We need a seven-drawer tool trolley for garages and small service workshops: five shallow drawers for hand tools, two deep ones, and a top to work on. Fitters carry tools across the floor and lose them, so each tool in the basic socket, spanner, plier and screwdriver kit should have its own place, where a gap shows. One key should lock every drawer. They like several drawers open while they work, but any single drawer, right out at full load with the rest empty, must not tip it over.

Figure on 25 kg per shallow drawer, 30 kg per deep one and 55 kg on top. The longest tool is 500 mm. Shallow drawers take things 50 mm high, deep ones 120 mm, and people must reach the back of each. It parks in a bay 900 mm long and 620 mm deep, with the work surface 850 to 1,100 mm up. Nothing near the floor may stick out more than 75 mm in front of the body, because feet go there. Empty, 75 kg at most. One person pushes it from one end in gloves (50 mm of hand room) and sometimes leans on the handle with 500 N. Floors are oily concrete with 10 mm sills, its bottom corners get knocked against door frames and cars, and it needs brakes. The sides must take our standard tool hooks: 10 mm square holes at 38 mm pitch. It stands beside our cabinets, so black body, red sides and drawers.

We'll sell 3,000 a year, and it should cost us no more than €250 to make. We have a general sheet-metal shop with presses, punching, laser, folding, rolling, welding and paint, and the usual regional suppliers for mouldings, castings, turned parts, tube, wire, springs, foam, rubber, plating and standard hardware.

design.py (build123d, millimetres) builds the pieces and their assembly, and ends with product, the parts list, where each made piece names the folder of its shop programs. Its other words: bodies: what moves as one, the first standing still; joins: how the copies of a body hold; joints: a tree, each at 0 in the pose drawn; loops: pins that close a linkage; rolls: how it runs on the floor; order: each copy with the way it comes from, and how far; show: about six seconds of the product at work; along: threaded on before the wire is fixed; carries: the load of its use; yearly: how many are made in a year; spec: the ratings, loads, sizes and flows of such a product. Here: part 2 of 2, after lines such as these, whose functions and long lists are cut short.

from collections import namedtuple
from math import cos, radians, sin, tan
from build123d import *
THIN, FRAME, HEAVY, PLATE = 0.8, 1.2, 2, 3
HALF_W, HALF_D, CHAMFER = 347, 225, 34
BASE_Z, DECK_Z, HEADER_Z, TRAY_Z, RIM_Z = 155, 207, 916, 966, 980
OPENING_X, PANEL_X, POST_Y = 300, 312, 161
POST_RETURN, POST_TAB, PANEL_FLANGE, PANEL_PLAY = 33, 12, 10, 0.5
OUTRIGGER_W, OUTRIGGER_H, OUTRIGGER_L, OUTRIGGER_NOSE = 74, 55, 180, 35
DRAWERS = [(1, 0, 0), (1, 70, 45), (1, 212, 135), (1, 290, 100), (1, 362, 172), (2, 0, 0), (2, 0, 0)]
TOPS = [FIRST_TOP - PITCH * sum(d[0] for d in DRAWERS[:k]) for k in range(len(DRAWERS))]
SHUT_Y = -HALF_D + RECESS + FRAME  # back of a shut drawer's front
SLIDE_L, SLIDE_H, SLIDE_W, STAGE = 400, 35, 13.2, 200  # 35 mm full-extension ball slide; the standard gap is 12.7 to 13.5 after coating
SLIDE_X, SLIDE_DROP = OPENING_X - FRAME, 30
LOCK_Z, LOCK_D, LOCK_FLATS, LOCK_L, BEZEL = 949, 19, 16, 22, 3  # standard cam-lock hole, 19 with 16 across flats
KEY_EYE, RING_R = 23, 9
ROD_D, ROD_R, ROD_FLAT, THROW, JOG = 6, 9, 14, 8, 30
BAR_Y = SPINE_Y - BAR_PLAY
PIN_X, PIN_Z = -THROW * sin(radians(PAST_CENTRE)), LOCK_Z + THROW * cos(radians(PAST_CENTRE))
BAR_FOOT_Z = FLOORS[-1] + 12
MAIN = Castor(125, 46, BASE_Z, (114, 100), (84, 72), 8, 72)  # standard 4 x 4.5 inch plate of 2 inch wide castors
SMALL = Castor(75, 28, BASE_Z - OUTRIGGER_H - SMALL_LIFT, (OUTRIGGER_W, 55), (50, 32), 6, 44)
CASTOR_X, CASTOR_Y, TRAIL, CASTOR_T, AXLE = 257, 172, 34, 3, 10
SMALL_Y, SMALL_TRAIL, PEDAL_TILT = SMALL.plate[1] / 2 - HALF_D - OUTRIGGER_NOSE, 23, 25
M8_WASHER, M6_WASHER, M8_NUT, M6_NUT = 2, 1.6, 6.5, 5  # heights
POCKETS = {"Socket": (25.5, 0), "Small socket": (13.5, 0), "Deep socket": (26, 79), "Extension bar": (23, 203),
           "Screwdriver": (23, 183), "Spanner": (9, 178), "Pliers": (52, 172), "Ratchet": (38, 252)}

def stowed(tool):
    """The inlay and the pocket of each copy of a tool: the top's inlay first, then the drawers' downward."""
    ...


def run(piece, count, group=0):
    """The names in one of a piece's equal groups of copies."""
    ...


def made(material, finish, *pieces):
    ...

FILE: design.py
def unit(name, *parts):
    return {p: {"bought": name, "material": material, "finish": finish, "grams": grams} for p, material, finish, grams in parts}


def thread(male, d, pitch, to):
    return [{"male": male, "d": d, "pitch": pitch, "from": [0, 0, 0], "to": to}]

def put(names, way=None, travel=60):
    return {"put": names, "from": way, "travel": travel} if way else {"put": names}


def reach_in(names, *moves):
    """A step through the cabinet's open front."""
    return {"put": names, "path": [*moves, [0, -2 * HALF_D, 0]]}


def hinge(name, on, place, axis, **more):
    return {"name": name, "type": "hinge", "on": on, "moves": name, "at": place, "axis": axis, **more}


def slide(name, on, place, axis, **more):
    return hinge(name, on, place, axis, type="slide", **more)


RIGHT, LEFT, REAR, FRONT, UP, DOWN = [1, 0, 0], [-1, 0, 0], [0, 1, 0], [0, -1, 0], [0, 0, 1], [0, 0, -1]
STEEL, RED, BLACK, ZINC, PLASTIC = "steel DC01", "#e01f2d paint", "#2b2a2d paint", "zinc steel", "#29292c plastic"
BOXES, FRONTS = run("Shallow box", 5) + run("Deep box", 2), run("Shallow front", 5) + run("Deep front", 2)
EYE = [0, -HALF_D - BEZEL - KEY_EYE, LOCK_Z]

pieces = {
    **made(STEEL, BLACK, "Base", "Base channel", "Cross channel", "Outrigger", "Post", "Mirrored post", "Back", "Spine", "Header", "Top", "Top stiffener"),
    **made(STEEL, RED, "Side panel", "Upright", "Shallow box", "Deep box", "Shallow front", "Deep front", "Catch"),
    **made("mild steel S235", BLACK, "Nut plate"),
    **made("mild steel S235", ZINC, "Bar guide", "Rod bearing"),
    **made("structural steel S355", ZINC, "Lock bar", "Lock rod"),
    **made("mild steel S235", "#454347 paint", "Handle tube"),
    **made("ABS", PLASTIC, "Grip"),
    **made("foam", "#f98f2e plastic", "Inlay floor", "Drawer slab", "Socket sheet"),
    **made("foam", PLASTIC, "Socket skin", "Plier sheet", "Spanner sheet", "Bit sheet"),
    **{tool: {"bought": tool.lower(), "prop": True, "material": "steel", "finish": "chrome"} for tool in POCKETS},
    **made("PP", PLASTIC, "Bumper"),
    **made("PA6-GF30", PLASTIC, "Front bracket", "Rear bracket"),
    **unit("three-part ball-bearing drawer slide 35 x 400 with hold-in detent, 35 kg a pair", ("Slide outer", "steel", ZINC, 150),
           ("Slide middle", "steel", ZINC, 140), ("Slide inner", "steel", ZINC, 100), ("Slide stop", "acetal (POM)", PLASTIC, 2),
           ("Slide buffer", "rubber", "black rubber", 0.6)),
    **unit("cam lock 19 x 22, 180 degree turn, key free at both ends only, with slotted driver", ("Lock body", "zinc", "chrome", 22), ("Lock plug", "zinc", "chrome", 25)),
    **unit("cam lock nut M19 x 1", ("Lock nut", "steel", ZINC, 5)),
    **unit("cam lock key with plastic head", ("Key", "brass", PLASTIC, 6)),
    **unit("split key ring 20", ("Key ring", "spring steel", "chrome", 0.7)),
    **unit("self-adhesive aluminium label 160 x 36, one loaded drawer at a time, no leaning on it", ("Label", "aluminium", "#f5c400 paint", 4.7)),
    **unit("swivel castor 125 x 46 with side brake, 200 kg", ("Swivel plate", "steel", ZINC, 350), ("Swivel fork", "steel", "chrome", 400),
           ("Swivel wheel", "PP", PLASTIC, 420), ("Swivel hub", "ABS", "chrome", 60), ("Brake pedal", "steel", "chrome", 30)),
    **unit("fixed castor 125 x 46, 200 kg", ("Fixed fork", "steel", "chrome", 550), ("Fixed wheel", "PP", PLASTIC, 420), ("Fixed hub", "ABS", "chrome", 60)),
    **unit("heavy-duty swivel castor 75 x 28, 200 kg", ("Small plate", "steel", ZINC, 140), ("Small fork", "steel", "chrome", 150), ("Small wheel", "PA6", PLASTIC, 130)),
    **unit("blind rivet ISO 15979 4 x 6, steel, grip 2", ("Drawer rivet", "steel", ZINC, 1)),
    **unit("blind rivet ISO 15979 4 x 6, steel, grip 2.4", ("Frame rivet", "steel", ZINC, 1)),
    **unit("blind rivet ISO 15977 4 x 8, aluminium, grip 3.7", ("Bumper rivet", "aluminium", "aluminium", 0.5)),
    **unit("blind rivet ISO 15979 4 x 8, steel, grip 4", ("Guide rivet", "steel", ZINC, 1)),
    **unit("square weld nut DIN 928 M8", ("Weld nut M8", "mild steel S235", BLACK, 7)),
    **unit("square weld nut DIN 928 M6", ("Weld nut M6", "mild steel S235", BLACK, 3)),
    **unit("lock washer DIN 127 B8", ("Lock washer M8", "spring steel", ZINC, 1.6)),
    **unit("lock washer DIN 127 B6", ("Lock washer M6", "spring steel", ZINC, 0.8)),
    "Bolt M8": {"bought": "ISO4017 M8x16"},
    "Bolt M6": {"bought": "ISO4017 M6x14"},
    "Handle screw": {"bought": "ISO4762 M6x16", "finish": ZINC},  # these and the lock's nut take thread locker, which is left out of the joins
    "Handle washer": {"bought": "ISO7089 M6"},
}
for tool, grams in (("Screwdriver", 70), ("Pliers", 200)):
    pieces[tool] |= {"finish": "#f0602a plastic", "grams": grams}
for rivet in ("Drawer rivet", "Frame rivet", "Bumper rivet", "Guide rivet"):
    pieces[rivet]["set"] = True
pieces["Weld nut M8"]["threads"] = thread(False, 8, 1.25, [0, 0, M8_NUT])
pieces["Weld nut M6"]["threads"] = thread(False, 6, 1, [0, 0, M6_NUT])
pieces["Lock nut"]["threads"] = thread(False, LOCK_D, 1, [0, 0, 4])
pieces["Lock body"]["threads"] = thread(True, LOCK_D, 1, [0, LOCK_L, 0])

# The lock is open at 0 and shut at 180; its wafers and both its stops are inside the cylinder and left out
# Shut, it leaves a closed drawer only the catch's play; the drawers' ranges are those with the lock open
bodies = {"frame": ["Base-1"], "lock": ["Lock plug-1", "Lock rod-1"], "key": ["Key-1"], "ring": ["Key ring-1", "Key-2"], "bar": ["Lock bar-1"]}
joints = [hinge("lock", "frame", EYE, REAR, range=[0, 180]), slide("key", "lock", EYE, FRONT, range=[0, 20], comes_out=True),
          hinge("ring", "key", EYE, LEFT, slack=True), slide("bar", "frame", [0, BAR_Y, PIN_Z], UP, range=[-2 * THROW, 1])]
joins, order = [["Key-2", "Key ring-1", "linked"], ["Label-1", "Header-1", "glue"]], []

# The frame: open laps are spot welded, the back's plug welded, nuts projection welded and edges stitched, all listed as welds
POSTS = ["Post-1", "Mirrored post-1", "Post-2", "Mirrored post-2"]
welds = [("Base-1", [*run("Base channel", 2), *POSTS, "Back-1"]), ("Cross channel-1", ["Base-1", *run("Base channel", 2)]),
         ("Outrigger-1", ["Cross channel-1", "Base-1", *run("Weld nut M6", 4)]),
         ("Back-1", ["Spine-1", "Mirrored post-1", "Post-2"]), ("Header-1", ["Post-1", "Mirrored post-2"]),
         ("Top-1", [*run("Top stiffener", 2), *POSTS, "Header-1", "Back-1"])]
for k in range(2):
    n, nuts, uprights = k + 1, run("Weld nut M6", 2, k + 2), run("Upright", 2, k)
    welds += [(f"Nut plate-{n}", [POSTS[k], *nuts]), (f"Base channel-{n}", run("Weld nut M8", 8, k)), (f"Side panel-{n}", uprights)]
    order += [{"group": f"nut plate {n}", "steps": [put([f"Nut plate-{n}"]), put(nuts, LEFT)]},
              {"group": f"post {n}", "steps": [put([POSTS[k]]), put([f"@nut plate {n}"], UP, 200)]},
              {"group": f"channel {n}", "steps": [put([f"Base channel-{n}"]), put(run("Weld nut M8", 8, k), UP)]},
              {"group": f"side {n}", "steps": [put([f"Side panel-{n}"]), put(uprights, (LEFT, RIGHT)[k])]}]
order += [
    {"group": "outrigger", "steps": [put(["Outrigger-1"]), put(run("Weld nut M6", 4), REAR, OUTRIGGER_L)]},
    {"group": "back", "steps": [put(["Back-1"]), put(["Spine-1"], FRONT)]},
    {"group": "top", "steps": [put(["Top-1"]), put(run("Top stiffener", 2), DOWN)]},
    put(["Base-1"]), put(["@channel 1"], DOWN), put(["@channel 2"], DOWN), put(["Cross channel-1"], DOWN), put(["@outrigger"], DOWN),
    put(["@post 1"], UP), put(["@post 2"], UP), put(POSTS[2:], UP), put(["@back"], REAR), put(["Header-1"], FRONT), put(["@top"], UP),
]
# The frame is coated black and the sides red; each side goes in leaning, is stood up between its posts and riveted from inside
for k, side in enumerate((1, -1)):
    foot = [side * (PANEL_X - PANEL_FLANGE), 0, DECK_Z + PANEL_PLAY]
    order += [reach_in([f"@side {k + 1}"], [-20 * side, 0, 0]) | {"turn": {"at": foot, "axis": [0, -side, 0], "angle": 25}},
              reach_in(run("Frame rivet", 44)[28 + 8 * k:][:8], [-30 * side, 0, 0])]
order += [
    reach_in(["Lock bar-1"]) | {"turn": {"at": [0, BAR_Y, BAR_FOOT_Z], "axis": RIGHT, "angle": 25}},
    reach_in(run("Bar guide", 5)[1:]), reach_in(run("Guide rivet", 12)[4:]),
    {"group": "rod", "steps": [put(["Lock rod-1"]), put(["Rod bearing-1"], FRONT, 2 * HALF_D)]},
    reach_in(["@rod"], [0, -14, 0], [0, 0, -50]), reach_in(["Bar guide-1"]), reach_in(run("Guide rivet", 4), [0, -40, 0], [0, 0, -60]),
    # The nut is held behind the header, and run up with a slotted socket once the cylinder is through it
    reach_in(["Lock nut-1"], [0, 15, 0], [0, 0, -60]), put(["Lock body-1", "Lock plug-1"], FRONT),
    {"group": "handle", "steps": [put(["Handle tube-1"]), put(["Front bracket-1"], FRONT), put(["Rear bracket-1"], REAR)]},
    put(["@handle"], RIGHT),
    *[{"put": run(piece, 2, k), "path": [[16, 0, 0], [0, aside, 0], [0, 0, 100]]} for k, aside in enumerate((40, -40)) for piece in ("Handle washer", "Handle screw")],
]
for k, ways in enumerate([(FRONT, RIGHT), (RIGHT, REAR), (REAR, LEFT), (LEFT, FRONT)]):
    order += [put([f"Bumper-{k + 1}"], [a + b for a, b in zip(*ways)]), *[put([rivet], way) for rivet, way in zip(run("Bumper rivet", 2, k), ways)]]

# The castors; a trodden pedal clamps its wheel, whose joint is left free
for n, y in ((1, -CASTOR_Y), (2, CASTOR_Y)):
    axle = [CASTOR_X + TRAIL, y, MAIN.wheel / 2]
    bodies |= {f"swivel {n}": [f"Swivel fork-{n}"], f"wheel {n}": [f"Swivel wheel-{n}", f"Swivel hub-{n}"], f"brake {n}": [f"Brake pedal-{n}"],
               f"fixed wheel {n}": [f"Fixed wheel-{n}", f"Fixed hub-{n}"]}
    joints += [hinge(f"swivel {n}", "frame", [CASTOR_X, y, BASE_Z], UP), hinge(f"wheel {n}", f"swivel {n}", axle, REAR),
               hinge(f"brake {n}", f"swivel {n}", axle, REAR, range=[0, 2 * PEDAL_TILT], holds_by=[f"Brake pedal-{n}", f"Swivel fork-{n}"]),
               hinge(f"fixed wheel {n}", "frame", [-CASTOR_X, y, MAIN.wheel / 2], REAR)]
    order += [put([f"Swivel plate-{n}", f"Swivel fork-{n}", f"Brake pedal-{n}", *bodies[f"wheel {n}"]], DOWN),
              put([f"Fixed fork-{n}", *bodies[f"fixed wheel {n}"]], DOWN)]
bodies |= {"small swivel": ["Small fork-1"], "small wheel": ["Small wheel-1"]}
joints += [hinge("small swivel", "frame", [0, SMALL_Y, BASE_Z - OUTRIGGER_H], UP),
           hinge("small wheel", "small swivel", [0, SMALL_Y - SMALL_TRAIL, BASE_Z - OUTRIGGER_H - SMALL.height + SMALL.wheel / 2], RIGHT)]
order.append(put(["Small plate-1", "Small fork-1", "Small wheel-1"], DOWN))
for k, aside in enumerate((-30, 30)):
    for piece in ("Lock washer", "Bolt"):
        order += [{"put": run(f"{piece} M8", 16)[k::2], "path": [[0, 0, -18], [0, aside, 0], [0, 0, -BASE_Z]]},
                  {"put": run(f"{piece} M6", 2, k), "path": [[0, 0, -15], [aside, 0, 0], [0, 0, -BASE_Z]]}]

# The drawers, from the bottom up
# A drawer rides on both slides and drags both middle members over its 400 stroke; its joint stands on the right one
# The buffers' detents hold it shut, only the balls' drag holds it open, and the lock holds it on the move; holds_by names the rails
# It comes off by release tabs in the bought slides, which are left out
shut = {}

for k, (_, out, middle_out) in reversed(list(enumerate(DRAWERS))):
    box, front, grip, catch = BOXES[k], FRONTS[k], f"Grip-{k + 1}", f"Catch-{k + 1}"
    drawer, right, left = [f"{name} {k + 1}" for name in ("drawer", "right middle", "left middle")]
    at, home = [0, SHUT_Y, TOPS[k] - SLIDE_DROP], {right: -middle_out, left: -middle_out, drawer: middle_out - out}
    shut |= home
    spare_key = {} if k else {"ring": 90}  # it hangs in front of the top drawer, which would push it aside by itself
    steps = [put([box]), put([front], FRONT), put([catch], DOWN), put([grip], UP)]  # the grip goes on after the coat
    # A middle member has its whole stroke by itself only while the drawer is half out
    for n, side, joint, first in ((2 * k + 1, 1, right, {left: home[left], drawer: home[drawer]}),
                                  (2 * k + 2, -1, left, {right: home[right], drawer: home[drawer] + STAGE})):
        outer, middle, stop, inner = [f"Slide {part}-{n}" for part in ("outer", "middle", "stop", "inner")]
        bodies[joint] = [middle, stop]
        joints.append(slide(joint, "frame", at, FRONT, range=[home[joint], home[joint] + STAGE], holds_by=[middle, outer], after=first | spare_key))
        steps += [put([inner], [side, 0, 0]), put(run("Drawer rivet", 3, n - 1), [side, 0, 0])]
        pushed_home = {"aside": {name: [0, middle_out, 0] for name in (middle, stop)}} if middle_out else {}
        order += [reach_in([outer, middle, stop, f"Slide buffer-{n}"], [-20 * side, 0, 0]), reach_in(run("Frame rivet", 2, n - 1), [-30 * side, 0, 0]) | pushed_home]
    order += [{"group": drawer, "steps": steps}, put([f"@{drawer}"], FRONT, 2 * HALF_D)]
    bodies[drawer] = [box, front, grip, catch, *run("Slide inner", 2, k), *run("Drawer rivet", 6, k)]
    joints.append(slide(drawer, right, at, FRONT, range=[home[drawer], home[drawer] + STAGE],
                        holds_by=[f"Slide inner-{2 * k + 1}", f"Slide middle-{2 * k + 1}"], after={right: home[right], left: home[left]} | spare_key))
    welds.append((box, [front, catch]))  # the box's rear tabs are also spot welded to its own back
    joins.append([grip, front, "snap"])
joins += [[piece, other, "weld"] for piece, others in welds for other in others]

# Keys, inlays and tools; a drawer's inlay is laid in before the drawer goes on its slides
# One key goes into the lock first; the split ring is then wound through its eye and the spare's
order += [put(["Label-1"], FRONT), put(["Key-1"], FRONT), put(["Key-2"], FRONT), {"put": ["Key ring-1"], "in_place": "opened"}]
for k, sheet in enumerate(["Socket sheet-1", "Plier sheet-1", "Plier sheet-2", "Spanner sheet-1", "Bit sheet-1"]):
    layers = [f"Drawer slab-{k}" if k else "Inlay floor-1", sheet] + ([] if k else ["Socket skin-1"])
    contents = [f"{tool}-{n}" for tool in POCKETS for n, (inlay, _) in enumerate(stowed(tool), 1) if inlay == k]
    joins += [[layers[0], BOXES[k] if k else "Top-1", "rests"], *[[a, b, "glue"] for a, b in zip(layers[1:], layers)]]
    joins += [[tool, layers[0], "rests"] for tool in contents]
    bodies[f"drawer {k + 1}" if k else "frame"] += layers + contents
    steps = next(step["steps"] for step in order if step.get("group") == f"drawer {k + 1}") if k else order
    steps += [*[put([layer], UP) for layer in layers], put(contents, UP)]

product = {
    "name": "Seven-drawer tool trolley",
    "yearly": 3000,
    "pieces": pieces, "bodies": bodies, "joins": joins, "joints": joints, "order": order,
    "loops": [{"type": "slot", "between": ["bar", "lock"], "at": [PIN_X, BAR_Y - PLATE / 2, PIN_Z], "axis": REAR, "along": RIGHT}],
    "rolls": {"along": RIGHT, "wheels": [[f"{joint} {n}", f"{piece}-{n}"] for joint, piece in (("wheel", "Swivel wheel"), ("fixed wheel", "Fixed wheel")) for n in (1, 2)]},
    "show": [{"move": shut, "seconds": 1.5},
             {"move": {"lock": 180, "ring": 180}, "seconds": 0.8}, {"move": {"roll": -300}, "seconds": 1.2},
             {"move": {"brake 1": 2 * PEDAL_TILT, "brake 2": 2 * PEDAL_TILT}, "seconds": 0.4}, {"move": {"lock": 0, "ring": 0}, "seconds": 0.8},
             {"move": {joint: shut[joint] + STAGE for joint in ("right middle 3", "left middle 3", "drawer 3")}, "seconds": 1.5}],
    "carries": [{"on": ["Top-1"], "newtons": 550}, {"on": ["Shallow box-5"], "newtons": 250}, {"on": ["Deep box-2"], "newtons": 300}],
    "spec": {"work": [{"drive": "lock", "by": "finger", "out": "bar", "travel": 15}],
             "loads": [{"on": "Outrigger-1", "newtons": 1800, "way": UP, "at": [0, SMALL_Y, BASE_Z - OUTRIGGER_H]}]},  # the full trolley on a hump, a deep drawer out
}
